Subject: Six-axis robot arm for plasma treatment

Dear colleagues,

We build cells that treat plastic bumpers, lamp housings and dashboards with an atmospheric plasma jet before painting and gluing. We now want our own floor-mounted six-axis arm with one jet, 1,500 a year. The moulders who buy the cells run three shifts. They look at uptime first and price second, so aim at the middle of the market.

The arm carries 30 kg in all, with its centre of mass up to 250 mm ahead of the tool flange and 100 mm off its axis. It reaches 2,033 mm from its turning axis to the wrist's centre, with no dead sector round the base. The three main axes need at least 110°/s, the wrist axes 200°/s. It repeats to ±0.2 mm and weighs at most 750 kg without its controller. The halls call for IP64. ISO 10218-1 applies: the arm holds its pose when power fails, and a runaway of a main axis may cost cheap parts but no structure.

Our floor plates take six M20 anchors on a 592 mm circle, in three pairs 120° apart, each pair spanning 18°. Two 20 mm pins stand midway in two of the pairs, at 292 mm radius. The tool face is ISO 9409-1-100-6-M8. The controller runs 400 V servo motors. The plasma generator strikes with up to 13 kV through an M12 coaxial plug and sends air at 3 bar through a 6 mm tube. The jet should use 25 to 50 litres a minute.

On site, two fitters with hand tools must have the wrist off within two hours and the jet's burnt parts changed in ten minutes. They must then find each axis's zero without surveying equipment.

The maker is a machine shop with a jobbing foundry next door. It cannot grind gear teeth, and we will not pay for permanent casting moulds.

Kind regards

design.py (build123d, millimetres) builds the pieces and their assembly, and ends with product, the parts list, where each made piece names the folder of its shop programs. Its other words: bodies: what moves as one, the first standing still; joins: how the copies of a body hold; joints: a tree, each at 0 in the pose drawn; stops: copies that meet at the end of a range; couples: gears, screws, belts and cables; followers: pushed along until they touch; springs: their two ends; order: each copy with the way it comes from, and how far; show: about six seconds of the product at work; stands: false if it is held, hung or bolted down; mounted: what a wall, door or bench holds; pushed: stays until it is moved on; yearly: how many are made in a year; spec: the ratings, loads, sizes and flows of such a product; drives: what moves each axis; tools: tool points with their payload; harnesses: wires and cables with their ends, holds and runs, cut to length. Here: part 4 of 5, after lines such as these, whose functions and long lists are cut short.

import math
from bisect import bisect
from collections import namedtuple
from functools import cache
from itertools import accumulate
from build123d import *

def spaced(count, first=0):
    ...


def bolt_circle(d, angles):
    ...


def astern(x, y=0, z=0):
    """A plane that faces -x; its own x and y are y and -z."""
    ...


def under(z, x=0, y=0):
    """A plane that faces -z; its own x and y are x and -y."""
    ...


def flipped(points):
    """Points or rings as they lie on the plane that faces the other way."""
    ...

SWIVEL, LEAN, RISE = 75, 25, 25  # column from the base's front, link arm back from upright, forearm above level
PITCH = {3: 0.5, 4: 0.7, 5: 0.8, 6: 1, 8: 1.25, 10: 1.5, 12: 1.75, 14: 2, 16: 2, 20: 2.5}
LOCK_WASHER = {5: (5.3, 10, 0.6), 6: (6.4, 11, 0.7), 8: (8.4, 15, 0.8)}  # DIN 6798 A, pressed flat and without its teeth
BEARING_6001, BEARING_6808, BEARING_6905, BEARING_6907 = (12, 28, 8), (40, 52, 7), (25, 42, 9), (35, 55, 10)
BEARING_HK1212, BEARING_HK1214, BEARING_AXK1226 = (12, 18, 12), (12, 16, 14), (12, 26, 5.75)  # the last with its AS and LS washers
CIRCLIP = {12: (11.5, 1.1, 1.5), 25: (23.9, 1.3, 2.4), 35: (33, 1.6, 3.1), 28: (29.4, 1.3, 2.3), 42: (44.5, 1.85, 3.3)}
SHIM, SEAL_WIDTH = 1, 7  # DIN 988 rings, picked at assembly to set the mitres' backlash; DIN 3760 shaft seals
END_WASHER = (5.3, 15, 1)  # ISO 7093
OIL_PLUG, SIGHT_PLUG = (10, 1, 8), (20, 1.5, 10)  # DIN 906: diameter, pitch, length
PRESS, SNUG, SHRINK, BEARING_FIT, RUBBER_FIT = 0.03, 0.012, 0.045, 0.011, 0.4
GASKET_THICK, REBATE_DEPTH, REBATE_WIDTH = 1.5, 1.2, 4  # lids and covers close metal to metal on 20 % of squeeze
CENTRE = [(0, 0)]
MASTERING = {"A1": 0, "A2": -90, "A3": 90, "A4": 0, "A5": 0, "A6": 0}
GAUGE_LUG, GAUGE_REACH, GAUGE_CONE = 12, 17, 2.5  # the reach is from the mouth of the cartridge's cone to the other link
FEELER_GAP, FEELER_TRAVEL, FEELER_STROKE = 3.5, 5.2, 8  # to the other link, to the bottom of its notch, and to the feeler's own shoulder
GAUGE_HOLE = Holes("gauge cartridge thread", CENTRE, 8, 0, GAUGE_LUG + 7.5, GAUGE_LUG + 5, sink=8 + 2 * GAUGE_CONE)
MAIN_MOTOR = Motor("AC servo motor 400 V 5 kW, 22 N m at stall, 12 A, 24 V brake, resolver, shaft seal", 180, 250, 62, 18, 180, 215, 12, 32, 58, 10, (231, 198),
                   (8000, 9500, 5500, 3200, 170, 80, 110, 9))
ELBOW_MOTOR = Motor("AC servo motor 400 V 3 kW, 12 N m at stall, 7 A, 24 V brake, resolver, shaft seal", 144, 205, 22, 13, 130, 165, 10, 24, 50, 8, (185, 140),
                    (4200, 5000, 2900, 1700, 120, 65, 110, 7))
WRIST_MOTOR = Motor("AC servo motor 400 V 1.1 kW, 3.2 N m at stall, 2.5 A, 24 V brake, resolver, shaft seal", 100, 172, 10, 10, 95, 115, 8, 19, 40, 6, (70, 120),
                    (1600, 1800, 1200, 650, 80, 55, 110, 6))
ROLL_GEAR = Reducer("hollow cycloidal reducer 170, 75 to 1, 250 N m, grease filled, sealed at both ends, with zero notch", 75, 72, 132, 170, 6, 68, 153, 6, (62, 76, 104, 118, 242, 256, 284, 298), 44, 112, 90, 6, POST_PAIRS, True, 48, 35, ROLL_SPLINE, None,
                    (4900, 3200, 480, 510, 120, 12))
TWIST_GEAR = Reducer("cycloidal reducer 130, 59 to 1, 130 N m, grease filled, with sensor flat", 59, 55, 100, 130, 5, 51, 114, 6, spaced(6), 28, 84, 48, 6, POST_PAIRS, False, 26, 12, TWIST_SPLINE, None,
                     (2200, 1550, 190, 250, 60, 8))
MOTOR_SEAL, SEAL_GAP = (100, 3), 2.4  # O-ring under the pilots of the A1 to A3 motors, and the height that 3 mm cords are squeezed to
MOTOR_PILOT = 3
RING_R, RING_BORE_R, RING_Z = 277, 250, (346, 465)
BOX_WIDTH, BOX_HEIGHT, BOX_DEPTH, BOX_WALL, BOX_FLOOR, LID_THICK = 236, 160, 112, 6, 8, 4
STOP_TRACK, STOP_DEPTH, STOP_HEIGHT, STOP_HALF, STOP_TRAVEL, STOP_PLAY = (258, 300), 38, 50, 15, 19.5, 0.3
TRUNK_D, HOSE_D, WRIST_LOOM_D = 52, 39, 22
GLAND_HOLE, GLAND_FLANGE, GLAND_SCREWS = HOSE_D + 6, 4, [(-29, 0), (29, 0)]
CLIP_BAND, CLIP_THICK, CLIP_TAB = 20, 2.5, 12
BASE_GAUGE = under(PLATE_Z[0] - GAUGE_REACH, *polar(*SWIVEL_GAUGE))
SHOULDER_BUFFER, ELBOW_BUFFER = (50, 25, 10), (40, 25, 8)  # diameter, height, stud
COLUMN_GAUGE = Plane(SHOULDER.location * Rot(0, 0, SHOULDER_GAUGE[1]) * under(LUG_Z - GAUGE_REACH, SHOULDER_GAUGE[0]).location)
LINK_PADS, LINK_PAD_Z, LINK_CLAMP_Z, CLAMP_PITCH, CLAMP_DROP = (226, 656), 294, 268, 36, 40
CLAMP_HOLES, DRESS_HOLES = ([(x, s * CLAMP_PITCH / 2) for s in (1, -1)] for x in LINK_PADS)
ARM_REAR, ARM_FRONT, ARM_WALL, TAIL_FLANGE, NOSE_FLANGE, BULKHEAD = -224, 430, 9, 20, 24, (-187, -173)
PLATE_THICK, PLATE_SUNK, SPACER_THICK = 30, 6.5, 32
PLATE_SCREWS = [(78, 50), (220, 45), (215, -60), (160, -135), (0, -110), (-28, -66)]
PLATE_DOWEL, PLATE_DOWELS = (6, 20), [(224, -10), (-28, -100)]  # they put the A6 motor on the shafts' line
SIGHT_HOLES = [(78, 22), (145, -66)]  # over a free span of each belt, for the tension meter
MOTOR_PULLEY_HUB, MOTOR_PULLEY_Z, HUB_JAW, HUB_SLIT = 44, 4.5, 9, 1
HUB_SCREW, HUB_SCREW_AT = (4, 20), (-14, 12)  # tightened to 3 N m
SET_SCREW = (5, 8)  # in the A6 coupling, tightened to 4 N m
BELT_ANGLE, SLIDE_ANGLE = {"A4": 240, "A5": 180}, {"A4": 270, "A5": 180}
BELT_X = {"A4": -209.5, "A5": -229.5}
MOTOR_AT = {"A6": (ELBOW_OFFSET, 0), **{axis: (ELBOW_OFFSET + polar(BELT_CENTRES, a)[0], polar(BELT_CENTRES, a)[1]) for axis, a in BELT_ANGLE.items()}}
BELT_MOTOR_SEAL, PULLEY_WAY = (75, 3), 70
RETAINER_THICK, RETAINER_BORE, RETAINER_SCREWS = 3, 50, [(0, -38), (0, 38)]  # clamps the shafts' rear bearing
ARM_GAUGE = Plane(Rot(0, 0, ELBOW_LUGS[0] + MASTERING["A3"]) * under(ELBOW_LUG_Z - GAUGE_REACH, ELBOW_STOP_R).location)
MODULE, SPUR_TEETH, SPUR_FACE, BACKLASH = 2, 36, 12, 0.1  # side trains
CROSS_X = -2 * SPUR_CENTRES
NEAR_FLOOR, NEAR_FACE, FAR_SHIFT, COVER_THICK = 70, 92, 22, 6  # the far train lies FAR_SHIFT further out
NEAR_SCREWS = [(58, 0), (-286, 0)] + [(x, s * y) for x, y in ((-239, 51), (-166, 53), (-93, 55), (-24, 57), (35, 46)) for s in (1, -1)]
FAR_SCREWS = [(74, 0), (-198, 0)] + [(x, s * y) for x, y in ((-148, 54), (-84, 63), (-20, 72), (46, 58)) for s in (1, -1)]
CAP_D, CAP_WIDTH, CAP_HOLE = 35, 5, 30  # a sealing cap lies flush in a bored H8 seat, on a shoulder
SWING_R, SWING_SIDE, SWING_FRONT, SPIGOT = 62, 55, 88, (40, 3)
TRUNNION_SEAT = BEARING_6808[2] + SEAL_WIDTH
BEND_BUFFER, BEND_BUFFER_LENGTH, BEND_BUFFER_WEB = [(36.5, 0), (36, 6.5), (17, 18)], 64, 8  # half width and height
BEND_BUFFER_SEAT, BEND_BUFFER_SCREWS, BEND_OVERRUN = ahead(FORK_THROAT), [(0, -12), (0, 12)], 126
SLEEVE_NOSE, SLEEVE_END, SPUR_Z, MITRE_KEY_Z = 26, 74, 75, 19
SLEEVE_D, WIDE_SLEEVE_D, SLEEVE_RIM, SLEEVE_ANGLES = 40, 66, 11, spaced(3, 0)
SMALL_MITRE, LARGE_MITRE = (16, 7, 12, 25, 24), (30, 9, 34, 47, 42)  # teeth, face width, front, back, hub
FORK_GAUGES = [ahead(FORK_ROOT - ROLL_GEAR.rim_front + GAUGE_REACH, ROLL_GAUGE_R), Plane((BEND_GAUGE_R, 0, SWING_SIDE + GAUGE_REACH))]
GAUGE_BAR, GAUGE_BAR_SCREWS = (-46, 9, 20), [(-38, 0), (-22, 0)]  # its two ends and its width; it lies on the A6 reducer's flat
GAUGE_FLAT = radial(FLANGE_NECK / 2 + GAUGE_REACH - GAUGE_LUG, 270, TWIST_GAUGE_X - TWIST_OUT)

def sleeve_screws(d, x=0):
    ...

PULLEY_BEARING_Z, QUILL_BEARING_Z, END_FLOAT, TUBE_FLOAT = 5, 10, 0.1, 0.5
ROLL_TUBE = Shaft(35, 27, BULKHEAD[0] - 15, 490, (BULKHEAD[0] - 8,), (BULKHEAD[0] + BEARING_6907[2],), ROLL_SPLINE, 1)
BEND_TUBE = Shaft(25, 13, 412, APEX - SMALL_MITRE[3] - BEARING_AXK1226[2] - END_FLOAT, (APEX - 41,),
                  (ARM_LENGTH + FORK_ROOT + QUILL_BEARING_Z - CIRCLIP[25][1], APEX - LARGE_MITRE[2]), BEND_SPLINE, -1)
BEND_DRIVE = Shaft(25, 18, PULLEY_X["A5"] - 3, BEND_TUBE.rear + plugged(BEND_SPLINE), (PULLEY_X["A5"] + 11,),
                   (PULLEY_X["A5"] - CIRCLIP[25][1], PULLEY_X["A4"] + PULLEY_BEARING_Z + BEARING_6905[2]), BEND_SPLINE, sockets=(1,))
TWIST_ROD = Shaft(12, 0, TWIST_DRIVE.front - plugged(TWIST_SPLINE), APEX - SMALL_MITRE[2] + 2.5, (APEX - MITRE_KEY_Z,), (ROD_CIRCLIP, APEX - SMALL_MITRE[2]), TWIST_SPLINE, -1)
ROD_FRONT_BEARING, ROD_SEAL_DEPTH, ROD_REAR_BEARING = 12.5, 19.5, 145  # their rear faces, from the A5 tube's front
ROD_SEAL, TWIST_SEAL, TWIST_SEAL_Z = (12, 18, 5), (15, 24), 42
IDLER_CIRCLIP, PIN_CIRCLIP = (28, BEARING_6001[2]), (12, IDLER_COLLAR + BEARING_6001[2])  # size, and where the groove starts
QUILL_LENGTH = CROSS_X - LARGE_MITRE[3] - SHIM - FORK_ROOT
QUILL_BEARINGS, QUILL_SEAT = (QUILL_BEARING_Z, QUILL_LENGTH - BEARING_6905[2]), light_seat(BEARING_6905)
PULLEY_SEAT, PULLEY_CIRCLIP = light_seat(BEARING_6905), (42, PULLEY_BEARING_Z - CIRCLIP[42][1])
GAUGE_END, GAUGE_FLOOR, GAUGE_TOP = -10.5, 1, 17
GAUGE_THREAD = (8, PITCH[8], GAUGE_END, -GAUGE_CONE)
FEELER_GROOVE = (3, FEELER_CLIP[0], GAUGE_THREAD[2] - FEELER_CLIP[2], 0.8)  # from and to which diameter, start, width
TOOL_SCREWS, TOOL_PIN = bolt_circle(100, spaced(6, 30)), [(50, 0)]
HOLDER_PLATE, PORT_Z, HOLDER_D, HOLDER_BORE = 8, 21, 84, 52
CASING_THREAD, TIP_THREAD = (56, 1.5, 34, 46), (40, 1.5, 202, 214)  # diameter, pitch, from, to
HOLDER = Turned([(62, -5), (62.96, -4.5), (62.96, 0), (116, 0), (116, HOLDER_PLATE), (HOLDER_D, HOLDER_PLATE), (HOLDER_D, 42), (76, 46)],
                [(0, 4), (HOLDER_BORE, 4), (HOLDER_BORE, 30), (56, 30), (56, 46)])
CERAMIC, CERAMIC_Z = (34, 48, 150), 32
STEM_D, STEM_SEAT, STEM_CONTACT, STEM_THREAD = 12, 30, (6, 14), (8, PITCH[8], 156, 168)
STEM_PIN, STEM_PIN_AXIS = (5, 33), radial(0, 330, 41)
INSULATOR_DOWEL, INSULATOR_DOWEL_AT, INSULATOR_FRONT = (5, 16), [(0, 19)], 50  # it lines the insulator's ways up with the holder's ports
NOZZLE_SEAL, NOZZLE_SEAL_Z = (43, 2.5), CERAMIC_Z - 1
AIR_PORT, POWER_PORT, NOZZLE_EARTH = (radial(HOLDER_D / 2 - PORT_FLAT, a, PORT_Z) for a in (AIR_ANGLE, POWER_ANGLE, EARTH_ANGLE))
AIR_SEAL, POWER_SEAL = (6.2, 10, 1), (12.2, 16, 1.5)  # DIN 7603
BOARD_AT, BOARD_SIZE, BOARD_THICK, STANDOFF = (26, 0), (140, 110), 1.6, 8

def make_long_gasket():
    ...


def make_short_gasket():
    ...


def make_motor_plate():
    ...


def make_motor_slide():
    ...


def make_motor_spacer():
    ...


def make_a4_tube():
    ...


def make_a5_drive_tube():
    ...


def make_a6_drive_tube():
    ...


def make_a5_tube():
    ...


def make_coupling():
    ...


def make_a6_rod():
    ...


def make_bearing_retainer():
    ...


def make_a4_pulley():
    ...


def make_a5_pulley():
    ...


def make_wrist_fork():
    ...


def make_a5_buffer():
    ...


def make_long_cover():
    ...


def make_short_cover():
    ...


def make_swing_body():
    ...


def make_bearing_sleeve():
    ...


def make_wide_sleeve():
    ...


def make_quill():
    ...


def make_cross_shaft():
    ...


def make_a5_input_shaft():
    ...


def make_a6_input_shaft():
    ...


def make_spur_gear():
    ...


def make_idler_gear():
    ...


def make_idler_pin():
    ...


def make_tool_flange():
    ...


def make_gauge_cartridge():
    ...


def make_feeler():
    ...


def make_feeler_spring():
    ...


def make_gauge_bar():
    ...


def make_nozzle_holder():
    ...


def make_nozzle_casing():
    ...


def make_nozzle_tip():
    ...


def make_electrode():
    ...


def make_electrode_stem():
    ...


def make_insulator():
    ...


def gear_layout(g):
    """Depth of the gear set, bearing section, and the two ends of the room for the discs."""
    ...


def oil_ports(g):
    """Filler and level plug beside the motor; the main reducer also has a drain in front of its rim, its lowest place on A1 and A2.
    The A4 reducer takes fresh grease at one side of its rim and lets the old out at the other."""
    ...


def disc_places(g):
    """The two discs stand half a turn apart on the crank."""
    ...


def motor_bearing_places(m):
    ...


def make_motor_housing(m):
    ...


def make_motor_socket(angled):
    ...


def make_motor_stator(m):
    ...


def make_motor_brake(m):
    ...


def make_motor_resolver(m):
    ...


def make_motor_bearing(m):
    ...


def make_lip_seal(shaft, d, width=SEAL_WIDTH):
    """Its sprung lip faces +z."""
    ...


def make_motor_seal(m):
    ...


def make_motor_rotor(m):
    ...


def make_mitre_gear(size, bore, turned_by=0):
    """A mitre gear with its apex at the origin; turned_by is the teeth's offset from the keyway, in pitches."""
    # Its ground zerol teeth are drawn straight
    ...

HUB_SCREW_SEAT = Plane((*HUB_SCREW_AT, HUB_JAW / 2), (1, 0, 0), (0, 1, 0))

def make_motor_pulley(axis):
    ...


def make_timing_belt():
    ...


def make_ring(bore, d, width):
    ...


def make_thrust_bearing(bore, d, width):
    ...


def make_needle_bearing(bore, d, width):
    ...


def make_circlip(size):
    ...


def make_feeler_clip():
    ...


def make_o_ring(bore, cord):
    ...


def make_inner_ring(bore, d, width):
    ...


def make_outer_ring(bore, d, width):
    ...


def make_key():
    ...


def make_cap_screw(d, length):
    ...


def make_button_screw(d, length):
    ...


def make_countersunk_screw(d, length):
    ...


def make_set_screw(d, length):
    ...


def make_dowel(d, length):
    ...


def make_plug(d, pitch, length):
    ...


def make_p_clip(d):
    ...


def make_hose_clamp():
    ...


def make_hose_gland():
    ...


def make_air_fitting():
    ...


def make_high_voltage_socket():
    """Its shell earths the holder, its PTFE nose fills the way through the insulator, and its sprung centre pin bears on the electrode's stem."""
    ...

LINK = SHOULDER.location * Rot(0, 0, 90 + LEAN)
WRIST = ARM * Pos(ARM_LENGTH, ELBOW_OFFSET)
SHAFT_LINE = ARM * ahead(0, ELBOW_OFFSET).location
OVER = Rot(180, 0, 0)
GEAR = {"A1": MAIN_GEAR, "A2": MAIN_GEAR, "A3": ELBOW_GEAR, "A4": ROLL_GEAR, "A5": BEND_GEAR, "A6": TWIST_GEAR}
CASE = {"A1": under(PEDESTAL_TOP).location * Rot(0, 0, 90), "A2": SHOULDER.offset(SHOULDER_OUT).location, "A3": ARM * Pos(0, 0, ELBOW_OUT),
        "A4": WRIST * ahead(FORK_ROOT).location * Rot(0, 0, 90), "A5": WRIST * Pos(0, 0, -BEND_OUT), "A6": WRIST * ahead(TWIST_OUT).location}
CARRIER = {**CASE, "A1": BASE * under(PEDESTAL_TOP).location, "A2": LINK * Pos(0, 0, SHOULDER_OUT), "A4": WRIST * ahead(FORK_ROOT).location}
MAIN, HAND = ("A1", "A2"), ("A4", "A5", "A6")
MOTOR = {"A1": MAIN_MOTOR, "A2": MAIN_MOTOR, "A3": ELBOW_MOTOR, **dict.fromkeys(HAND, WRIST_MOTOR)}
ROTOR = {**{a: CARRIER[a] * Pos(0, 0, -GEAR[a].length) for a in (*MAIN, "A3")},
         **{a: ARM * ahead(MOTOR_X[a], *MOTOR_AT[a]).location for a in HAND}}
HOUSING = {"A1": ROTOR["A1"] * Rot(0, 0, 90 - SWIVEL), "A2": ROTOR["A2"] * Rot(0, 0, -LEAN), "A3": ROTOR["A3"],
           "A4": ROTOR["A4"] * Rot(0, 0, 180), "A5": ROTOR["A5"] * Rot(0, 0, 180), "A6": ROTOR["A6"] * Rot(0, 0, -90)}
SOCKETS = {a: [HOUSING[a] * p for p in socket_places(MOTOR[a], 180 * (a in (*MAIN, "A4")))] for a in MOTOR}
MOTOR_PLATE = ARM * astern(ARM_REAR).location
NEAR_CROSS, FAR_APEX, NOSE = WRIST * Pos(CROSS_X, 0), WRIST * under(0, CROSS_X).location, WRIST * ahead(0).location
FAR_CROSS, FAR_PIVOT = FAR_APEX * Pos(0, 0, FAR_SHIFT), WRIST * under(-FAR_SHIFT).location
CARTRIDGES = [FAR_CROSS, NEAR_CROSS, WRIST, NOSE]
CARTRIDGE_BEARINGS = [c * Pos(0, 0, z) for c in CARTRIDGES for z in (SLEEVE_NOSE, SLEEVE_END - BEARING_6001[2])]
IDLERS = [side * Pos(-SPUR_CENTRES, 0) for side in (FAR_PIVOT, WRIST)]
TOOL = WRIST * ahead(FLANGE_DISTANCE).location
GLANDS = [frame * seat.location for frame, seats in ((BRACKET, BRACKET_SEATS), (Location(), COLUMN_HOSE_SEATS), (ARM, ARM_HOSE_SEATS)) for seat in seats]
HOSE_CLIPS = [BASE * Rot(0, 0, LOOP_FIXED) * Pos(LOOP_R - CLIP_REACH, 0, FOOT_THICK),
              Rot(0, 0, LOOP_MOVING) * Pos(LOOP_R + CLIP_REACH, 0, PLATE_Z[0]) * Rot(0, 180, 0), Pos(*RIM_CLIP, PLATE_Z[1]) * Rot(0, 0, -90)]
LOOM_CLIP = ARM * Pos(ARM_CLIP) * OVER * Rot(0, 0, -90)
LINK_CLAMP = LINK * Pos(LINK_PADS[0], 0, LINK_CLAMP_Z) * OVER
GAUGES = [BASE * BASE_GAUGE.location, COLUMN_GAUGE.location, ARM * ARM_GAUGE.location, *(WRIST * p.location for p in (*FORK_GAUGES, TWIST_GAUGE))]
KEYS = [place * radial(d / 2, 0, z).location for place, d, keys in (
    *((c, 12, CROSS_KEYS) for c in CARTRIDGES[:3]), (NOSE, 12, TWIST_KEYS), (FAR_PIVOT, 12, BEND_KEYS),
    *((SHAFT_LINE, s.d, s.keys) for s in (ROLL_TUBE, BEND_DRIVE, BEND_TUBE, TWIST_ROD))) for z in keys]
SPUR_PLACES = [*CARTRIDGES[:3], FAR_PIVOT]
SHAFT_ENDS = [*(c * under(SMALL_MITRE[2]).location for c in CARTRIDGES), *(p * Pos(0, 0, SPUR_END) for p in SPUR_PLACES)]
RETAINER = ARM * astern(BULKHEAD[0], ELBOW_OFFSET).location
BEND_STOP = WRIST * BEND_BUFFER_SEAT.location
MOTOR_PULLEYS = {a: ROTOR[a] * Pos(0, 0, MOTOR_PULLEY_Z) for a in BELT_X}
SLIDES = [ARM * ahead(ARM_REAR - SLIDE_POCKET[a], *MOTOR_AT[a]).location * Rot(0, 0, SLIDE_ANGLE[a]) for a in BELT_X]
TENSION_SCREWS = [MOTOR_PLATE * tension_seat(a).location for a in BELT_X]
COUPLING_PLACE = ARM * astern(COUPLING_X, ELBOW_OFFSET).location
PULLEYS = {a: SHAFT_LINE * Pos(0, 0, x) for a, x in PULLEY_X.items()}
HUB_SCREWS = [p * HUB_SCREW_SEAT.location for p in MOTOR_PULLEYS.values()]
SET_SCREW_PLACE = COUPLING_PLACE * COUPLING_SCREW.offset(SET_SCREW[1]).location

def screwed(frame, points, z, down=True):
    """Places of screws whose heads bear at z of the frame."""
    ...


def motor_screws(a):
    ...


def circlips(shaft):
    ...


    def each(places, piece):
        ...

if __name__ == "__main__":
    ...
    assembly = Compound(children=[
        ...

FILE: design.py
        *each(SOCKETS["A1"] + SOCKETS["A2"], make_motor_socket(True)),  # Main motor socket
        *each([HOUSING[a] * Pos(0, 0, MOTOR_PILOT - SEAL_WIDTH) for a in MAIN], make_motor_seal(MAIN_MOTOR)),  # Main motor seal
        *each([p for a in MAIN for p in motor_screws(a)], make_cap_screw(12, 30)),  # Main motor screw
        HOUSING["A3"] * make_motor_housing(ELBOW_MOTOR),  # A3 motor housing-1
        HOUSING["A3"] * make_motor_stator(ELBOW_MOTOR),  # A3 motor stator-1
        ROTOR["A3"] * make_motor_rotor(ELBOW_MOTOR),  # A3 motor rotor-1
        HOUSING["A3"] * make_motor_brake(ELBOW_MOTOR),  # A3 motor brake-1
        HOUSING["A3"] * make_motor_resolver(ELBOW_MOTOR),  # A3 motor resolver-1
        *each([HOUSING["A3"] * p for p in motor_bearing_places(ELBOW_MOTOR)], make_motor_bearing(ELBOW_MOTOR)),  # A3 motor bearing
        *each(SOCKETS["A3"], make_motor_socket(True)),  # A3 motor socket
        HOUSING["A3"] * Pos(0, 0, MOTOR_PILOT - SEAL_WIDTH) * make_motor_seal(ELBOW_MOTOR),  # A3 motor seal-1
        *each(motor_screws("A3"), make_cap_screw(10, 25)),  # A3 motor screw
        *each([HOUSING[a] for a in HAND], make_motor_housing(WRIST_MOTOR)),  # Wrist motor housing
        *each([HOUSING[a] for a in HAND], make_motor_stator(WRIST_MOTOR)),  # Wrist motor stator
        *each([ROTOR[a] for a in HAND], make_motor_rotor(WRIST_MOTOR)),  # Wrist motor rotor
        *each([HOUSING[a] for a in HAND], make_motor_brake(WRIST_MOTOR)),  # Wrist motor brake
        *each([HOUSING[a] for a in HAND], make_motor_resolver(WRIST_MOTOR)),  # Wrist motor resolver
        *each([HOUSING[a] * p for a in HAND for p in motor_bearing_places(WRIST_MOTOR)], make_motor_bearing(WRIST_MOTOR)),  # Wrist motor bearing
        *each(SOCKETS["A4"] + SOCKETS["A6"], make_motor_socket(True)),  # Wrist motor socket
        *each(SOCKETS["A5"], make_motor_socket(False)),  # A5 motor socket
        *each([HOUSING[a] * Pos(0, 0, MOTOR_PILOT - SEAL_WIDTH) for a in HAND], make_motor_seal(WRIST_MOTOR)),  # Wrist motor seal
        *each(motor_screws("A4"), make_cap_screw(8, 25)),  # Wrist motor screw
        *each(motor_screws("A5"), make_cap_screw(8, 35)),  # A5 motor screw
        *each(SLIDES, make_motor_slide()),  # Motor slide
        *each(TENSION_SCREWS, make_cap_screw(4, 20)),  # Tension screw
        *each([ROTOR[a] * Pos(0, 0, MOTOR_PILOT + SEAL_GAP / 2) for a in BELT_X], make_o_ring(*BELT_MOTOR_SEAL)),  # Slide O-ring
        *each(motor_screws("A6"), make_cap_screw(8, 55)),  # A6 motor screw

        MOTOR_PLATE * make_motor_plate(),  # Motor plate-1
        *each(screwed(MOTOR_PLATE, flipped(PLATE_SCREWS), PLATE_THICK - PLATE_SUNK), make_cap_screw(6, 35)),  # Plate screw
        *each(screwed(MOTOR_PLATE, flipped(PLATE_DOWELS), -PLATE_DOWEL[1] / 2), make_dowel(*PLATE_DOWEL)),  # Plate dowel
        *each(screwed(MOTOR_PLATE, flipped(SIGHT_HOLES), PLATE_THICK), make_plug(*SIGHT_PLUG)),  # Sight plug
        MOTOR_PLATE * Pos(*MOTOR_AT["A6"], PLATE_THICK) * make_motor_spacer(),  # Motor spacer-1
        SHAFT_LINE * make_a4_tube(),  # A4 tube-1
        SHAFT_LINE * make_a5_drive_tube(),  # A5 drive tube-1
        SHAFT_LINE * make_a6_drive_tube(),  # A6 drive tube-1
        SHAFT_LINE * make_a5_tube(),  # A5 tube-1
        SHAFT_LINE * make_a6_rod(),  # A6 rod-1
        COUPLING_PLACE * make_coupling(),  # Coupling-1
        PULLEYS["A4"] * make_a4_pulley(),  # A4 pulley-1
        PULLEYS["A5"] * make_a5_pulley(),  # A5 pulley-1
        MOTOR_PULLEYS["A4"] * make_motor_pulley("A4"),  # A4 motor pulley-1
        MOTOR_PULLEYS["A5"] * make_motor_pulley("A5"),  # A5 motor pulley-1
        *each(HUB_SCREWS, make_cap_screw(*HUB_SCREW)),  # Pulley clamp screw
        SET_SCREW_PLACE * make_set_screw(*SET_SCREW),  # Pulley set screw-1
        *each([SHAFT_LINE * Pos(0, 0, BELT_X[a]) * Rot(0, 0, BELT_ANGLE[a]) for a in BELT_X], make_timing_belt()),  # Timing belt
        SHAFT_LINE * Pos(0, 0, BULKHEAD[0]) * make_inner_ring(*BEARING_6907),  # A4 tube bearing inner-1
        SHAFT_LINE * Pos(0, 0, BULKHEAD[0]) * make_outer_ring(*BEARING_6907),  # A4 tube bearing outer-1
        RETAINER * make_bearing_retainer(),  # Bearing retainer-1
        *each(screwed(RETAINER, RETAINER_SCREWS, RETAINER_THICK), make_cap_screw(5, 16)),  # Retainer screw
        PULLEYS["A4"] * Pos(0, 0, PULLEY_BEARING_Z) * make_inner_ring(*BEARING_6905),  # A5 tube bearing inner-1
        PULLEYS["A4"] * Pos(0, 0, PULLEY_BEARING_Z) * make_outer_ring(*BEARING_6905),  # A5 tube bearing outer-1
        PULLEYS["A4"] * Pos(0, 0, PULLEY_CIRCLIP[1]) * make_circlip(42),  # Pulley circlip-1
        *each(circlips(ROLL_TUBE), make_circlip(35)),  # A4 tube circlip
        *each(circlips(BEND_DRIVE), make_circlip(25)),  # Drive tube circlip
        *each(circlips(BEND_TUBE), make_circlip(25)),  # A5 tube circlip
        *each(circlips(TWIST_ROD) + [p * Pos(0, 0, NEAR_FLOOR + PIN_CIRCLIP[1]) for p in IDLERS], make_circlip(12)),  # Small circlip
        SHAFT_LINE * Pos(0, 0, BEND_TUBE.front + END_FLOAT) * make_thrust_bearing(*BEARING_AXK1226),  # Rod thrust bearing-1
        SHAFT_LINE * Pos(0, 0, BEND_TUBE.front - ROD_FRONT_BEARING) * make_needle_bearing(*BEARING_HK1212),  # Pinion needle bearing-1
        SHAFT_LINE * Pos(0, 0, BEND_TUBE.front - ROD_SEAL_DEPTH) * make_lip_seal(*ROD_SEAL),  # Rod seal-1
        SHAFT_LINE * Pos(0, 0, BEND_TUBE.front - ROD_REAR_BEARING) * make_needle_bearing(*BEARING_HK1214),  # Rod needle bearing-1
        *each(KEYS, make_key()),  # Key

        WRIST * make_wrist_fork(),  # Wrist fork-1
        CARRIER["A4"] * make_quill(),  # Quill-1
        *each([CARRIER["A4"] * Pos(0, 0, z) for z in QUILL_BEARINGS], make_inner_ring(*BEARING_6905)),  # Quill bearing inner
        *each([CARRIER["A4"] * Pos(0, 0, z) for z in QUILL_BEARINGS], make_outer_ring(*BEARING_6905)),  # Quill bearing outer
        CARRIER["A4"] * Pos(0, 0, 0.5) * make_lip_seal(*BEARING_6905[:2]),  # Quill seal-1
        CARRIER["A4"] * Pos(0, 0, QUILL_LENGTH) * make_ring(25.1, 35, SHIM),  # Large shim-1
        *each([*(c * Pos(0, 0, SMALL_MITRE[3]) for c in CARTRIDGES), SHAFT_LINE * Pos(0, 0, BEND_TUBE.rear - END_FLOAT - SHIM)], make_ring(12.1, 18, SHIM)),  # Shim
        WRIST * astern(CROSS_X).location * make_mitre_gear(LARGE_MITRE, BEND_TUBE.d),  # Large mitre pinion-1
        FAR_APEX * make_mitre_gear(LARGE_MITRE, 12),  # Large mitre gear-1
        *each([WRIST * astern(CROSS_X).location, NOSE], make_mitre_gear(SMALL_MITRE, 12, 0.5)),  # Small mitre pinion
        *each([NEAR_CROSS, WRIST], make_mitre_gear(SMALL_MITRE, 12)),  # Small mitre gear
        FAR_CROSS * make_wide_sleeve(),  # Wide sleeve-1
        *each(CARTRIDGES[1:], make_bearing_sleeve()),  # Bearing sleeve
        *each([p for c in CARTRIDGES for p in screwed(c, sleeve_screws(WIDE_SLEEVE_D if c is FAR_CROSS else SLEEVE_D), SLEEVE_END)], make_countersunk_screw(4, 12)),  # Sleeve screw
        *each(CARTRIDGE_BEARINGS + [p * Pos(0, 0, SPUR_Z) for p in IDLERS], make_inner_ring(*BEARING_6001)),  # Wrist bearing inner
        *each(CARTRIDGE_BEARINGS + [p * Pos(0, 0, SPUR_Z) for p in IDLERS], make_outer_ring(*BEARING_6001)),  # Wrist bearing outer
        *each(CARTRIDGES[:3], make_cross_shaft()),  # Cross shaft
        FAR_PIVOT * make_a5_input_shaft(),  # A5 input shaft-1
        NOSE * make_a6_input_shaft(),  # A6 input shaft-1
        NOSE * under(TWIST_SEAL_Z).location * make_lip_seal(*TWIST_SEAL),  # A6 input seal-1
        *each([p * Pos(0, 0, SPUR_Z) for p in SPUR_PLACES], make_spur_gear()),  # Spur gear
        *each(SHAFT_ENDS + screwed(BEND_STOP, BEND_BUFFER_SCREWS, BEND_BUFFER_WEB - END_WASHER[2]), make_ring(*END_WASHER)),  # Large washer

        *each([p * Pos(0, 0, END_WASHER[2]) for p in SHAFT_ENDS], make_button_screw(5, 10)),  # End screw
        *each([p * Pos(0, 0, SPUR_Z) * Rot(0, 0, 180 / SPUR_TEETH) for p in IDLERS], make_idler_gear()),  # Idler gear
        *each([p * Pos(0, 0, NEAR_FLOOR) for p in IDLERS], make_idler_pin()),  # Idler pin
        *each([p * Pos(0, 0, SPUR_Z + IDLER_CIRCLIP[1]) for p in IDLERS], make_circlip(28)),  # Idler circlip
        WRIST * Pos(0, 0, NEAR_FACE - REBATE_DEPTH) * make_long_gasket(),  # Long gasket-1
        FAR_PIVOT * Pos(0, 0, NEAR_FACE - REBATE_DEPTH) * make_short_gasket(),  # Short gasket-1
        WRIST * Pos(0, 0, NEAR_FACE) * make_long_cover(),  # Long cover-1
        FAR_PIVOT * Pos(0, 0, NEAR_FACE) * make_short_cover(),  # Short cover-1
        *each(screwed(WRIST, NEAR_SCREWS, NEAR_FACE + COVER_THICK) + screwed(FAR_PIVOT, FAR_SCREWS, NEAR_FACE + COVER_THICK), make_button_screw(5, 16)),  # Cover screw
        *each([p * Pos(0, 0, NEAR_FACE + COVER_THICK - CAP_WIDTH) for p in IDLERS], make_ring(0, CAP_D + RUBBER_FIT, CAP_WIDTH)),  # Cover cap
        BEND_STOP * make_a5_buffer(),  # A5 buffer-1
        *each(screwed(BEND_STOP, BEND_BUFFER_SCREWS, BEND_BUFFER_WEB), make_button_screw(5, 16)),  # Buffer screw
        WRIST * make_swing_body(),  # Swing body-1
        WRIST * Pos(0, 0, SWING_SIDE - TRUNNION_SEAT) * make_inner_ring(*BEARING_6808),  # Trunnion bearing inner-1
        WRIST * Pos(0, 0, SWING_SIDE - TRUNNION_SEAT) * make_outer_ring(*BEARING_6808),  # Trunnion bearing outer-1
        WRIST * under(SWING_SIDE).location * make_lip_seal(*BEARING_6808[:2]),  # Trunnion seal-1
        CARRIER["A6"] * make_tool_flange(),  # Tool flange-1
        GAUGES[5] * make_gauge_bar(),  # Gauge bar-1
        *each(screwed(GAUGES[5], GAUGE_BAR_SCREWS, 0), make_countersunk_screw(5, 20)),  # Gauge bar screw
        *each(GAUGES, make_gauge_cartridge()),  # Gauge cartridge
        *each(GAUGES, make_feeler()),  # Feeler
        *each([g * Pos(0, 0, GAUGE_FLOOR) for g in GAUGES], make_feeler_spring()),  # Feeler spring
        *each([g * Pos(0, 0, FEELER_GROOVE[2]) for g in GAUGES], make_feeler_clip()),  # Feeler clip

        TOOL * make_nozzle_holder(),  # Nozzle holder-1
        TOOL * Pos(*TOOL_PIN[0], -8) * make_dowel(8, 16),  # Tool pin-1
        *each(screwed(TOOL, TOOL_SCREWS, HOLDER_PLATE), make_cap_screw(8, 20)),  # Holder screw
        TOOL * make_insulator(),  # Insulator-1
        TOOL * Pos(*INSULATOR_DOWEL_AT[0], HOLDER.outside[0][1]) * make_dowel(*INSULATOR_DOWEL),  # Insulator dowel-1
        TOOL * STEM_PIN_AXIS.offset(-STEM_PIN[1] / 2).location * make_dowel(STEM_PIN[0] + PRESS, STEM_PIN[1]),  # Stem pin-1
        TOOL * make_electrode(),  # Electrode-1
        TOOL * make_electrode_stem(),  # Electrode stem-1
        TOOL * Pos(0, 0, CERAMIC_Z) * make_ring(*CERAMIC),  # Ceramic tube-1
        TOOL * Pos(0, 0, NOZZLE_SEAL_Z) * make_o_ring(*NOZZLE_SEAL),  # Nozzle seal-1
        TOOL * make_nozzle_casing(),  # Nozzle casing-1
        TOOL * make_nozzle_tip(),  # Nozzle tip-1
        TOOL * AIR_PORT.location * make_ring(*AIR_SEAL),  # Air port ring-1
        TOOL * AIR_PORT.offset(AIR_SEAL[2]).location * make_air_fitting(),  # Air fitting-1
        TOOL * POWER_PORT.location * make_ring(*POWER_SEAL),  # Socket ring-1
        TOOL * POWER_PORT.offset(POWER_SEAL[2]).location * make_high_voltage_socket(),  # High voltage socket-1
        TOOL * NOZZLE_EARTH.location * make_ring(*LOCK_WASHER[5]),  # Nozzle earth washer-1
        TOOL * NOZZLE_EARTH.offset(LOCK_WASHER[5][2]).location * make_cap_screw(5, 10),  # Nozzle earth screw-1

        *each(HOSE_CLIPS[:2], make_p_clip(TRUNK_D)),  # Trunk clip
        HOSE_CLIPS[2] * make_p_clip(HOSE_D),  # Hose clip-1
        LOOM_CLIP * make_p_clip(WRIST_LOOM_D),  # Loom clip-1
        *each([p * Pos(0, 0, CLIP_THICK - 0.5) for p in (*HOSE_CLIPS, LOOM_CLIP)], make_cap_screw(6, 12)),  # Clip screw
        LINK_CLAMP * make_hose_clamp(),  # Hose clamp-1
        *each(screwed(LINK, CLAMP_HOLES, LINK_PAD_Z), make_button_screw(6, 35)),  # Clamp screw
        *each(GLANDS, make_hose_gland()),  # Hose gland
        *each([p for gland in GLANDS for p in screwed(gland, GLAND_SCREWS, GLAND_FLANGE)], make_button_screw(5, 12)),  # Gland screw
    ])


# ================================================================ product
def at(place, *point):
    return [round(v, 3) for v in (place * Pos(*point)).position]


def way(place, *direction):
    return [round(v, 6) for v in (place * Pos(*(direction or (0, 0, 1)))).position - place.position]


def some(name, count, batch=0):
    """Copies of a piece: the first count of them, or a later batch of that many."""
    return [f"{name}-{batch * count + k + 1}" for k in range(count)]


ORANGE, BLACK = "#f57c1f paint", "black paint"
IRON, CAST_ALLOY, ALLOY, STEEL, GEAR_STEEL, SHEET = "ductile iron", "aluminium A356", "aluminium 6061-T6", "steel C45", "alloy steel 42CrMo4", "steel DC01"
MADE = {
    "Base frame": (IRON, ORANGE), "Front drum cover": (SHEET, BLACK), "Rear drum cover": (SHEET, BLACK),
    "Trailing stop": (STEEL, "blackened steel"), "Junction box": (CAST_ALLOY, BLACK),
    "Power lid": (SHEET, BLACK), "Data lid": (SHEET, BLACK), "Resolver board": ("FR4", "green plastic"), "Column": (IRON, ORANGE),
    "Stop block": (STEEL, "blackened steel"), "Hose bracket": (SHEET, BLACK), "Link arm": (IRON, ORANGE), "Arm housing": (CAST_ALLOY, ORANGE),
    "Motor plate": (ALLOY, ORANGE), "Motor spacer": (ALLOY, BLACK), **dict.fromkeys(("A4 tube", "A5 tube"), (GEAR_STEEL, "bright steel")),
    "A6 rod": ("bearing steel 100Cr6", "bright steel"), "A4 pulley": (ALLOY, "aluminium"),
    "A5 pulley": (ALLOY, "aluminium"), "Wrist fork": (CAST_ALLOY, ORANGE), "Quill": (ALLOY, "aluminium"), "Wide sleeve": (ALLOY, "aluminium"),
    "Bearing sleeve": (STEEL, "bright steel"), "Cross shaft": (GEAR_STEEL, "bright steel"), "A5 input shaft": (GEAR_STEEL, "bright steel"),
    "A6 input shaft": (GEAR_STEEL, "bright steel"), "Spur gear": (GEAR_STEEL, "bright steel"), "Idler gear": (GEAR_STEEL, "bright steel"),
    "Idler pin": (GEAR_STEEL, "bright steel"), "Long cover": (ALLOY, ORANGE), "Short cover": (ALLOY, ORANGE), "Swing body": (CAST_ALLOY, ORANGE),
    "Tool flange": (GEAR_STEEL, "blackened steel"), "Gauge cartridge": ("free-cutting steel 11SMnPb30", ORANGE), "Nozzle holder": (ALLOY, "aluminium"),
    "Insulator": ("PTFE", "white plastic"), "Electrode": ("copper", "copper"), "Nozzle casing": ("stainless steel 303", "stainless steel"),
    "Nozzle tip": ("stainless steel 303", "stainless steel"), **dict.fromkeys(("Lid gasket", "Long gasket", "Short gasket", "A5 buffer"), ("rubber NBR", "black rubber")),
    "A5 drive tube": (GEAR_STEEL, "bright steel"), "A6 drive tube": (GEAR_STEEL, "bright steel"), "Bearing retainer": (SHEET, "blackened steel"),
    "Gauge bar": (STEEL, "blackened steel"), "Feeler": ("stainless steel 303", "stainless steel"), "Feeler spring": ("stainless steel 304", "stainless steel"),
    "Electrode stem": ("brass C360", "brass"), "Coupling": (GEAR_STEEL, "blackened steel"), "Motor slide": ("structural steel S355", "blackened steel"), "Stop pin": (GEAR_STEEL, "blackened steel")}
# Cap screws are grade 12.9; those of the wrist motors are tightened as 8.8, to 16 kN. All but the earth screws go in with thread locker, which also seals the through holes of boxes and lids.
SCREWS = {
    "Drum screw": "ISO7380 M6x12", "Ring pad screw": "ISO4762 M10x16", "Box screw": "ISO4762 M6x20", "Lid screw": "ISO7380 M5x12",
    "Power socket screw": "ISO4762 M4x8", "Data socket screw": "ISO4762 M3x6", "Board screw": "ISO4762 M3x6", "Stop block screw": "ISO4762 M12x100",
    "Bracket screw": "ISO7380 M6x16", "Main case screw": "ISO4762 M10x45", "Main carrier screw": "ISO4762 M16x55", "A3 case screw": "ISO4762 M8x35",
    "A3 carrier screw": "ISO4762 M12x40", "A4 case screw": "ISO4762 M6x30", "A4 carrier screw": "ISO4762 M6x80", "A5 case screw": "ISO4762 M5x20",
    "A5 carrier screw": "ISO4762 M6x55", "A6 case screw": "ISO4762 M6x30", "A6 carrier screw": "ISO4762 M6x25", "Main motor screw": "ISO4762 M12x30",
    "A3 motor screw": "ISO4762 M10x25", "Wrist motor screw": "ISO4762 M8x25", "A6 motor screw": "ISO4762 M8x55", "Plate screw": "ISO4762 M6x35",
    "Sleeve screw": "ISO10642 M4x12", "Cover screw": "ISO7380 M5x16", "Holder screw": "ISO4762 M8x20", "Clip screw": "ISO4762 M6x12", "Clamp screw": "ISO7380 M6x35",
    "Pulley clamp screw": "ISO4762 M4x20", "Pulley set screw": "ISO4026 M5x8", "Box earth screw": "ISO4762 M6x8", "Base earth screw": "ISO4762 M8x16", "Entry screw": "ISO4762 M5x10",
    "Earth bar screw": "ISO4762 M4x16", "Retainer screw": "ISO4762 M5x16", "End screw": "ISO7380 M5x10", "Buffer screw": "ISO7380 M5x16",
    "Gauge bar screw": "ISO10642 M5x20", "Gland screw": "ISO7380 M5x12", "A5 motor screw": "ISO4762 M8x35", "Tension screw": "ISO4762 M4x20", "Nozzle earth screw": "ISO4762 M5x10"}
SCREW_FINISH = {**dict.fromkeys(("Main case screw", "Main carrier screw", "A3 case screw", "A3 carrier screw", "Clamp screw"), "#c85f14 paint"),
                **dict.fromkeys(("Holder screw", "Box earth screw", "Base earth screw", "Nozzle earth screw"), "zinc steel")}
# Ball bearings are sealed on both sides; their balls and seals are drawn as part of the outer ring
BEARINGS = {"Wrist bearing": "ball bearing 6001 C3, 12 x 28 x 8, 5.1 kN", **dict.fromkeys(("Quill bearing", "A5 tube bearing"), "ball bearing 6905 C3, 25 x 42 x 9, 7 kN"),
            "A4 tube bearing": "ball bearing 6907 C3, 35 x 55 x 10, 10 kN", "Trunnion bearing": "thin section ball bearing 6808 C3, 40 x 52 x 7, 3.4 kN"}
# The pieces' name and batch of each axis's reducer and motor
GEAR_NAME = {"A1": ("Main", 0), "A2": ("Main", 1), **{a: (a, 0) for a in ("A3", *HAND)}}
MOTOR_NAME = {"A1": ("Main", 0), "A2": ("Main", 1), "A3": ("A3", 0), **{a: ("Wrist", k) for k, a in enumerate(HAND)}}
# Part: copies in a unit, material, finish; in the order of the unit's grams
GEAR_PARTS = {"case": (1, "alloy steel", ORANGE), "carrier": (1, "alloy steel", "grey steel"), "crank": (1, "alloy steel", "bright steel"),
              "disc": (2, "bearing steel", "bright steel"), "bearing": (2, "bearing steel", "chrome"), "seal": (1, "rubber NBR", "black rubber")}
MOTOR_PARTS = {"housing": (1, "aluminium", "#38383b paint"), "stator": (1, "electrical steel", "copper"), "rotor": (1, "steel", "bright steel"),
               "brake": (1, "steel", "zinc steel"), "resolver": (1, "steel", "brass"), "bearing": (2, "bearing steel", "chrome"), "socket": (2, "zinc", "nickel"),
               "seal": (1, "rubber FKM", "black rubber")}


def gear(axis, *parts):
    name, batch = GEAR_NAME[axis]
    copies = [copy for part in parts or GEAR_PARTS for copy in some(f"{name} reducer {part}", GEAR_PARTS[part][0], batch)]
    return copies + ["A4 reducer seal-2", *some("A4 crank seal", 2)] * (axis == "A4" and not parts)


def motor(axis, *parts):
    name, batch = MOTOR_NAME[axis]
    own = {("A5", "socket"): some("A5 motor socket", 2), ("A6", "socket"): some("Wrist motor socket", 2, 1)}
    return [copy for part in parts or MOTOR_PARTS for copy in own.get((axis, part), some(f"{name} motor {part}", MOTOR_PARTS[part][0], batch))]


def gear_screws(axis, part):
    name, batch = GEAR_NAME[axis]
    return some(f"{name} {part} screw", len(GEAR[axis].angles if part == "case" else GEAR[axis].out_angles), batch)


def flange_screws(axis):
    name, batch = MOTOR_NAME[axis]
    return some(f"{axis} motor screw", 4) if axis in ("A5", "A6") else some(f"{name} motor screw", 4, batch)


def case_side(axis):
    return gear(axis, "case", "bearing", "seal") + gear_screws(axis, "case")


def carrier_side(axis):
    return gear(axis, "carrier") + gear_screws(axis, "carrier")


def motor_side(axis):
    return motor(axis, *(part for part in MOTOR_PARTS if part != "rotor")) + flange_screws(axis)


def threads(points, d, z0, z1, male=False, pitch=None):
    return [{"male": male, "d": d, "pitch": pitch or PITCH[d], "from": [*p, z0], "to": [*p, z1]} for p in points]


def unit(name, material, finish, grams, **more):
    return {"bought": name, "material": material, "finish": finish, "grams": round(grams, 1), **more}


def thread_at(plane, d, start, end, pitch=None):
    return {"male": False, "d": d, "pitch": pitch or PITCH[d], "from": at(plane.location, 0, 0, start), "to": at(plane.location, 0, 0, end)}


def gear_threads(g, part):
    plugs = [thread_at(p, OIL_PLUG[0], 0, -10, OIL_PLUG[1]) for p in oil_ports(g)]
    if part == "case" and g.motor:
        return threads(bolt_circle(g.motor.circle, spaced(4, 45)), g.motor.screw, -g.length, -gear_layout(g)[0]) + plugs
    if part == "case" and g is ROLL_GEAR:
        return plugs
    if part == "case" and g is TWIST_GEAR:
        return [thread_at(Plane(GAUGE_FLAT.location * Pos(0, x)), 5, 0, -12) for x, _ in GAUGE_BAR_SCREWS]
    return threads(bolt_circle(g.out_circle, g.out_angles), g.out_screw, 0, -2.2 * g.out_screw) if part == "carrier" and not g.through else []


HUB_THREAD = [thread_at(HUB_SCREW_SEAT.offset(-HUB_SCREW_AT[1]), HUB_SCREW[0], -HUB_SLIT / 2, -math.sqrt((MOTOR_PULLEY_HUB / 2) ** 2 - HUB_SCREW_AT[0] ** 2))]
PIECES = {
    **{name: {"folder": name.lower().replace(" ", "_"), "material": material, "finish": finish} for name, (material, finish) in MADE.items()},
    **{name: {"bought": size, "finish": SCREW_FINISH.get(name, "blackened steel")} for name, size in SCREWS.items()},
    **{f"{name} {part}": {"bought": size, "material": "bearing steel", "finish": "chrome"} for name, size in BEARINGS.items() for part in ("inner", "outer")},
    **{f"{GEAR_NAME[a][0]} reducer {part}": unit(g.name, material, finish, grams, threads=gear_threads(g, part))
       for a, g in GEAR.items() for (part, (_, material, finish)), grams in zip(GEAR_PARTS.items(), g.grams)},
    **{f"{MOTOR_NAME[a][0]} motor {part}": unit(m.name, material, finish, grams)
       for a, m in MOTOR.items() for (part, (_, material, finish)), grams in zip(MOTOR_PARTS.items(), m.grams)},
    "A5 motor socket": unit(WRIST_MOTOR.name, "zinc", "nickel", 35),
    **{name: {"bought": f"ISO2338 {d}x{length}"} for name, (d, length) in (("Plate dowel", PLATE_DOWEL), ("Insulator dowel", INSULATOR_DOWEL))},
    "Stop dowel": unit("hardened dowel pin 25 m6 x 50, 58 HRC", "hardened steel", "bright steel", 190),
    "Stem pin": unit("insulating dowel pin 5 x 33, PEEK", "PEEK", "beige plastic", 0.8),
    "A4 crank seal": unit(ROLL_GEAR.name, "rubber FKM", "black rubber", 12),
    **{name: unit(f"{kind} {size} x {CIRCLIP[size][1] - 0.1:g}", "spring steel", "blackened steel", math.prod(CIRCLIP[size]) / 44, flexible=True) for kind, names in (
        ("shaft circlip DIN 471", {"Small circlip": 12, "A5 tube circlip": 25, "Drive tube circlip": 25, "A4 tube circlip": 35}),
        ("bore circlip DIN 472", {"Idler circlip": 28, "Pulley circlip": 42})) for name, size in names.items()},
    **{name: unit(f"taper screw plug DIN906 M{d}x{pitch}", "steel", "zinc steel", d * d * length / 190, threads=threads(CENTRE, d, 0, -length, True, pitch))
       for name, (d, pitch, length) in (("Oil plug", OIL_PLUG), ("Sight plug", SIGHT_PLUG))},
    "Feeler clip": {"bought": "DIN6799 2.3"},
    "Flange O-ring": {"bought": "ORING 100x3", "material": "rubber NBR"},
    "Slide O-ring": {"bought": "ORING 75x3", "material": "rubber NBR"},
    "Quill seal": unit("rotary shaft seal 25 x 42 x 7, type A", "rubber NBR", "black rubber", 10),
    "Rod seal": unit("rotary shaft seal 12 x 18 x 5, type A, with garter spring", "rubber FKM", "black rubber", 1.5),
    "A6 input seal": unit("rotary shaft seal 15 x 24 x 7, type A", "rubber NBR", "black rubber", 3.5),
    "Trunnion seal": unit("rotary shaft seal 40 x 52 x 7, type A", "rubber NBR", "black rubber", 9),
    "Shim": unit("shim ring 12 x 18 x 1, steel, DIN 988", "steel", "bright steel", 1.1),
    "Large shim": unit("shim ring 25 x 35 x 1, steel, DIN 988", "steel", "bright steel", 3.7),
    "Large washer": unit("large washer ISO7093 M5, 15 x 1", "steel", "zinc steel", 1.2),
    "Air port ring": unit("flat sealing ring DIN 7603 6 x 10 x 1", "copper", "copper", 0.4),
    "Socket ring": unit("flat sealing ring DIN 7603 12 x 16 x 1.5", "copper", "copper", 1.1),
    "Nozzle seal": {"bought": "ORING 43x2.5", "material": "rubber FKM"},
    "Nozzle earth washer": unit("serrated lock washer DIN 6798 A 5.3", "spring steel", "zinc steel", 0.2),
    "Box earth washer": unit("serrated lock washer DIN 6798 A 6.4", "spring steel", "zinc steel", 0.3),
    "Base earth washer": unit("serrated lock washer DIN 6798 A 8.4", "spring steel", "zinc steel", 0.7),
    "Tool pin": {"bought": "ISO2338 8x16"},
    "Key": unit("round-ended feather key 4 x 4 x 10", STEEL, "bright steel", 1.2),
    "A1 buffer": unit("solid polyurethane spring 40 x 50, 95 Shore A", "rubber polyurethane", "black rubber", 72),
    **{name: unit(f"polyurethane stop buffer {d} x {high}, 95 Shore A, stud M{stud}", "rubber polyurethane", "black rubber", grams, threads=threads(CENTRE, stud, 0, -1.5 * stud, True))
       for name, (d, high, stud), grams in (("A2 buffer", SHOULDER_BUFFER, 95), ("Buffer", ELBOW_BUFFER, 60))},
    "A4 motor pulley": unit("timing pulley HTD 5M, 36 teeth, 15 mm belt, one flange, bore 19 F7, keyway, M4 in a 16 mm slit clamp hub", "aluminium 6061", "aluminium", 150, threads=HUB_THREAD),
    "A5 motor pulley": unit("timing pulley HTD 5M, 36 teeth, 15 mm belt, one flange, bore 19 F7, keyway, M4 in a 10 mm slit clamp hub", "aluminium 6061", "aluminium", 130, threads=HUB_THREAD),
    "Timing belt": unit("timing belt round-tooth 5 mm, 15 wide, endless, 450 long, 90 teeth", "rubber", "black rubber", 22.9, flexible=True),
    "Pinion needle bearing": unit("drawn cup needle bearing HK1212, 12 x 18 x 12", "bearing steel", "chrome", 9),
    "Rod thrust bearing": unit("needle thrust bearing AXK1226 with AS and LS washers, 12 x 26 x 5.75", "bearing steel", "chrome", 15),
    "Rod needle bearing": unit("drawn cup needle bearing HK1214-2RS, 12 x 16 x 14, sealed", "bearing steel", "chrome", 8),
    "Motor cable gland": unit("split EMC cable gland 60 mm, flanged, with screen contacts for six cables of 8 to 12 mm", "aluminium", "nickel", 60),  # its six holes are drawn as one
    "Resolver cable gland": unit("split EMC cable gland 60 mm, flanged, with screen contacts for six cables of 5 to 6 mm", "aluminium", "nickel", 75),  # its six holes are drawn as one
    "Earth bar": unit("earth terminal bar 10 x 10, seven ways to 6 mm2", "brass", "brass", 62),
    "Large mitre pinion": unit("ground zerol mitre gear module 2, 30 teeth, bore 25, case-hardened", "case-hardened steel", "grey steel", 190),
    "Large mitre gear": unit("ground zerol mitre gear module 2, 30 teeth, bore 12, case-hardened", "case-hardened steel", "grey steel", 240),
    "Small mitre pinion": unit("ground zerol mitre gear module 2, 16 teeth, bore 12, keyway under a gap, case-hardened", "case-hardened steel", "grey steel", 45),
    "Small mitre gear": unit("ground zerol mitre gear module 2, 16 teeth, bore 12, case-hardened", "case-hardened steel", "grey steel", 45),
    "Cover cap": unit("sealing end cap 35 x 5", "rubber NBR", ORANGE, 7),  # a steel cup in 1 mm of rubber, drawn solid
    "Ceramic tube": unit("alumina insulating tube 48 x 34 x 150", "alumina ceramic", "white plastic", 520),
    "Air fitting": unit("push-in pneumatic fitting M6, 6 mm tube, straight, 10 bar", "brass", "nickel", 9, threads=threads(CENTRE, 6, 0, -5, True)),
    "High voltage socket": unit("coaxial high-voltage socket 20 kV, M12", "brass", "nickel", 30, threads=threads(CENTRE, 12, 0, -14, True)),
    "Power socket": unit("heavy-duty bulkhead connector 24 B, six 6-pole crimp modules, 500 V 16 A", "aluminium", "grey paint", 380),
    "Data socket": unit("M23 flange socket, 12 poles, 7 A", "brass", "nickel", 60),
    "Standoff": unit("hexagon standoff M3 x 8, male-female", "brass", "brass", 1.5, threads=threads(CENTRE, 3, 0, -LID_THICK, True) + threads(CENTRE, 3, STANDOFF, 2)),
    "Trunk clip": unit("P-clip 52 mm, band 20 wide, rubber-lined steel, M6", "steel", "black rubber", 45),
    "Hose clip": unit("P-clip 39 mm, band 20 wide, rubber-lined steel, M6", "steel", "black rubber", 40),
    "Loom clip": unit("P-clip 22 mm, band 20 wide, rubber-lined steel, M6", "steel", "black rubber", 22),
    "Hose clamp": unit("hinged conduit clamp 39 mm, two M6 nuts", "PA6", "black plastic", 55, threads=threads([(0, s * CLAMP_PITCH / 2) for s in (1, -1)], 6, 0, 14)),
    "Hose gland": unit("split flanged conduit gland 39 mm, with a face seal, two 5.5 holes", "PA6", "black plastic", 13)}
for name, male, (d, pitch, z0, z1) in (("Nozzle holder", False, CASING_THREAD), ("Nozzle casing", True, CASING_THREAD), ("Nozzle casing", False, TIP_THREAD), ("Nozzle tip", True, TIP_THREAD),
                                       ("Gauge cartridge", True, GAUGE_THREAD), ("Electrode stem", True, STEM_THREAD), ("Electrode", False, STEM_THREAD)):
    PIECES[name].setdefault("threads", []).extend(threads(CENTRE, d, z0, z1, male, pitch))
for name, plane in (("Base frame", BASE_GAUGE), ("Column", COLUMN_GAUGE), ("Arm housing", ARM_GAUGE), *(("Wrist fork", p) for p in FORK_GAUGES), ("Gauge bar", Plane.XY)):
    PIECES[name].setdefault("threads", []).append(thread_at(plane, GAUGE_HOLE.d, -GAUGE_CONE, -GAUGE_LUG))


def inner(k):
    return some("Wrist bearing inner", 2, k)


def cartridge(k):
    """The fixed pieces of a bearing cartridge."""
    return [f"Bearing sleeve-{k}" if k else "Wide sleeve-1", *some("Wrist bearing outer", 2, k), *some("Sleeve screw", 3, k)]


def shaft_end(k):
    return [f"Large washer-{k}", f"End screw-{k}"]


def spindle(k):
    """The turning pieces of a bearing cartridge."""
    return [*SPINDLES[k], *inner(k), f"Key-{2 * k + 1}", f"Shim-{k + 1}", *shaft_end(k + 1), *([f"Key-{2 * k + 2}", *shaft_end(k + 5)] if k < 3 else [])]


def gauge(k):
    return [f"Gauge cartridge-{k}", f"Feeler spring-{k}"]


def glands(batch):
    return some("Hose gland", 2, batch) + some("Gland screw", 4, batch)


NOZZLE = ["Nozzle seal-1", "Ceramic tube-1", "Nozzle casing-1", "Electrode-1", "Nozzle tip-1"]
NOZZLE_PORTS = [(AIR_PORT, ("Air port ring-1", "Air fitting-1")), (POWER_PORT, ("Socket ring-1", "High voltage socket-1")), (NOZZLE_EARTH, ("Nozzle earth washer-1", "Nozzle earth screw-1"))]
# The shaft, mitre gear and spur gear of each cartridge
SPINDLES = [("Cross shaft-1", "Large mitre gear-1", "Spur gear-1"), ("Cross shaft-2", "Small mitre gear-1", "Spur gear-2"),
            ("Cross shaft-3", "Small mitre gear-2", "Spur gear-3"), ("A6 input shaft-1", "Small mitre pinion-2")]
ROD_RINGS = ["Rod needle bearing-1", "Rod seal-1", "Pinion needle bearing-1"]
BODIES = {
    "base": ["Base frame-1"],
    "trailing stop": ["Trailing stop-1"],
    "column": ["Column-1", "Stop pin-1", "Stop block-1", "Stop dowel-1", *some("Stop block screw", 4), *some("A2 buffer", 2), "Hose bracket-1", *some("Bracket screw", 2), *gauge(2),
               "Trunk clip-2", "Hose clip-1", "Clip screw-2", "Clip screw-3", *glands(0), *glands(1), *(c for a in MAIN for c in case_side(a) + motor_side(a)),
               *some("Oil plug", 6), *some("Flange O-ring", 2)],
    "link arm": ["Link arm-1", *carrier_side("A2"), *carrier_side("A3"), "Hose clamp-1", *some("Clamp screw", 2)],
    "arm": ["Arm housing-1", *case_side("A3"), *case_side("A4"), *(c for a in ("A3", *HAND) for c in motor_side(a)), "Motor plate-1", *some("Plate screw", len(PLATE_SCREWS)),
            *some("Plate dowel", 2), *some("Sight plug", 2), *some("Motor slide", 2), *some("Tension screw", 2), *some("Slide O-ring", 2),
            "Flange O-ring-3", *some("Oil plug", 2, 3), *some("Oil plug", 2, 6), "A4 reducer seal-2",
            "Motor spacer-1", *some("Timing belt", 2), "A4 tube bearing outer-1", "Bearing retainer-1", *some("Retainer screw", 2),
            *some("Buffer", 2), *gauge(3), "Loom clip-1", "Clip screw-4", *glands(2)],
    "fork": ["Wrist fork-1", *carrier_side("A4"), *some("A4 crank seal", 2), *case_side("A5"), "Quill-1", *some("Quill bearing outer", 2), "Quill seal-1", *cartridge(0), *cartridge(1), *cartridge(2),
             *inner(4), *some("Idler pin", 2), *some("Small circlip", 2, 1), "Long cover-1", "Short cover-1", *some("Cover screw", len(NEAR_SCREWS + FAR_SCREWS)), *some("Cover cap", 2),
             "A5 buffer-1", *some("Buffer screw", 2), *some("Large washer", 2, 4), "Trunnion bearing inner-1", "Long gasket-1", "Short gasket-1", *some("Oil plug", 2, 4), *gauge(4), *gauge(5)],
    "swing body": ["Swing body-1", *carrier_side("A5"), *case_side("A6"), *cartridge(3), "Trunnion bearing outer-1", "Trunnion seal-1", "A6 input seal-1", *some("Oil plug", 2, 5),
                   "Gauge bar-1", *some("Gauge bar screw", 2), *gauge(6)],
    "flange": ["Tool flange-1", *carrier_side("A6"), "Tool pin-1", *some("Holder screw", 6), "Nozzle holder-1", "Insulator dowel-1",
               "Insulator-1", "Electrode stem-1", "Stem pin-1", *NOZZLE, *(copy for _, copies in NOZZLE_PORTS for copy in copies)],
    **{f"{a} feeler": [f"Feeler-{k}", f"Feeler clip-{k}"] for k, a in enumerate(GEAR, 1)},
    **{f"{a} crank": gear(a, "crank") + motor(a, "rotor") for a in (*MAIN, "A3")},
    "A4 crank": ["A4 tube-1", *gear("A4", "crank"), "A4 pulley-1", "Key-10", "A4 tube bearing inner-1", "A4 tube circlip-1", "A5 tube bearing outer-1", "Pulley circlip-1"],
    "A4 rotor": [*motor("A4", "rotor"), "A4 motor pulley-1", "Pulley clamp screw-1"],
    "A5 crank": ["A5 input shaft-1", *gear("A5", "crank"), "Spur gear-4", "Key-8", "Key-9", *shaft_end(8)],
    "A5 idler": ["Idler gear-1", "Wrist bearing outer-9", "Idler circlip-1"],
    "A5 cross shaft": spindle(0),
    "A5 tube": ["A5 tube-1", "Large mitre pinion-1", "Large shim-1", *some("Quill bearing inner", 2), *some("A5 tube circlip", 2), *ROD_RINGS, "Key-12",
                "A5 drive tube-1", "A5 pulley-1", "Key-11", "A5 tube bearing inner-1", *some("Drive tube circlip", 2)],
    "A5 rotor": [*motor("A5", "rotor"), "A5 motor pulley-1", "Pulley clamp screw-2"],
    "A6 crank": spindle(3) + gear("A6", "crank"),
    "A6 pivot shaft": spindle(2),
    "A6 idler": ["Idler gear-2", "Wrist bearing outer-10", "Idler circlip-2"],
    "A6 cross shaft": spindle(1),
    "A6 rod": ["A6 rod-1", "Small mitre pinion-1", "Key-13", *some("Small circlip", 2), "Shim-5", "Rod thrust bearing-1",
               "A6 drive tube-1", "Coupling-1", "Pulley set screw-1", *motor("A6", "rotor")],
    **{f"{a} disc {k + 1}": [copy] for a in GEAR for k, copy in enumerate(gear(a, "disc"))}}


def hinge(name, on, place, moves=None, **more):
    return {"name": name, "type": "hinge", "on": on, "moves": moves or name, "at": at(place), "axis": way(place), **more}


POSE = {"A1": SWIVEL, "A2": -90 - LEAN, "A3": 90 + LEAN - RISE, "A4": 0, "A5": 0, "A6": 0}
LIMITS = {"A1": (-185, 185), "A2": (-135, 35), "A3": (-120, 158), "A4": (-350, 350), "A5": (-119, 119), "A6": (-350, 350)}
CHAIN = ["base", "column", "link arm", "arm", "fork", "swing body", "flange"]
AXIS = {a: place * OVER if a in ("A1", "A2", "A3") else place for a, place in CASE.items()}
CASE_BODY = {"A1": "column", "A2": "column", "A3": "arm", "A4": "arm", "A5": "fork", "A6": "swing body"}
GAUGE_BODIES = ["base", "column", "arm", "fork", "fork", "swing body"]
SENSE = {a: -1 if a == "A2" else 1 for a in GEAR}  # of the carrier in its case, for a positive move of the axis

# The ranges are the controller's. Buffers stand just beyond those of A1, A2, A3 and A5.
JOINTS = [
    *(hinge(a, on, AXIS[a], moves, range=[end - POSE[a] for end in LIMITS[a]]) for a, on, moves in zip(GEAR, CHAIN, CHAIN[1:])),
    hinge("trailing stop", "base", Pos(0, 0, RING_Z[1]), range=[-STOP_TRAVEL, STOP_TRAVEL], lifts_off=True),  # it lies loose in its groove, under the column's plate
    *({"name": f"{a} feeler", "type": "slide", "on": on, "moves": f"{a} feeler", "at": at(place), "axis": way(place, 0, 0, -1), "range": [0, FEELER_TRAVEL], "after": {a: MASTERING[a] - POSE[a]}}
      for a, on, place in zip(GEAR, GAUGE_BODIES, GAUGES)),
    *(hinge(f"{a} crank", CASE_BODY[a], CARRIER[a]) for a in GEAR),
    *(hinge(f"{a} disc {k + 1}", f"{a} crank", CARRIER[a] * place) for a in GEAR for k, place in enumerate(disc_places(GEAR[a]))),
    hinge("A4 rotor", "arm", ROTOR["A4"]), hinge("A5 rotor", "arm", ROTOR["A5"]),
    hinge("A5 idler", "fork", IDLERS[0]), hinge("A5 cross shaft", "fork", FAR_CROSS), hinge("A5 tube", "fork", CARRIER["A4"]),
    hinge("A6 pivot shaft", "fork", WRIST), hinge("A6 idler", "fork", IDLERS[1]), hinge("A6 cross shaft", "fork", NEAR_CROSS), hinge("A6 rod", "fork", CARRIER["A4"])]


def couple(follows, drive, ratio, between, **more):
    return {"follows": follows, "drive": drive, "ratio": ratio, "between": between, **more}


# The wrist is a differential: the A5 motor also turns with A4, and the A6 pivot shaft, idler, cross shaft, rod and motor with A5 too.
# The controller makes up for it. Each train is given here as following its own axis alone
COUPLES = [
    *(couple(f"{a} crank", a, -SENSE[a] * g.ratio, gear(a, "crank", "carrier"), unit=True) for a, g in GEAR.items()),
    *(couple(f"{a} disc {k + 1}", a, SENSE[a] * (g.ratio + 1), [copy, *gear(a, "carrier")], unit=True) for a, g in GEAR.items() for k, copy in enumerate(gear(a, "disc"))),
    {"follows": "A4 rotor", "drive": "A4 crank", "between": ["A4 motor pulley-1", "A4 pulley-1"], "belt": "Timing belt-1"},
    couple("A5 idler", "A5 crank", 1, ["Idler gear-1", "Spur gear-4"]),
    couple("A5 cross shaft", "A5 idler", -1, ["Spur gear-1", "Idler gear-1"]),
    couple("A5 tube", "A5 cross shaft", 1, ["Large mitre pinion-1", "Large mitre gear-1"]),
    {"follows": "A5 rotor", "drive": "A5 tube", "between": ["A5 motor pulley-1", "A5 pulley-1"], "belt": "Timing belt-2"},
    couple("A6 pivot shaft", "A6 crank", -1, ["Small mitre gear-2", "Small mitre pinion-2"]),
    couple("A6 idler", "A6 pivot shaft", -1, ["Idler gear-2", "Spur gear-3"]),
    couple("A6 cross shaft", "A6 idler", -1, ["Spur gear-2", "Idler gear-2"]),
    couple("A6 rod", "A6 cross shaft", 1, ["Small mitre pinion-1", "Small mitre gear-1"])]
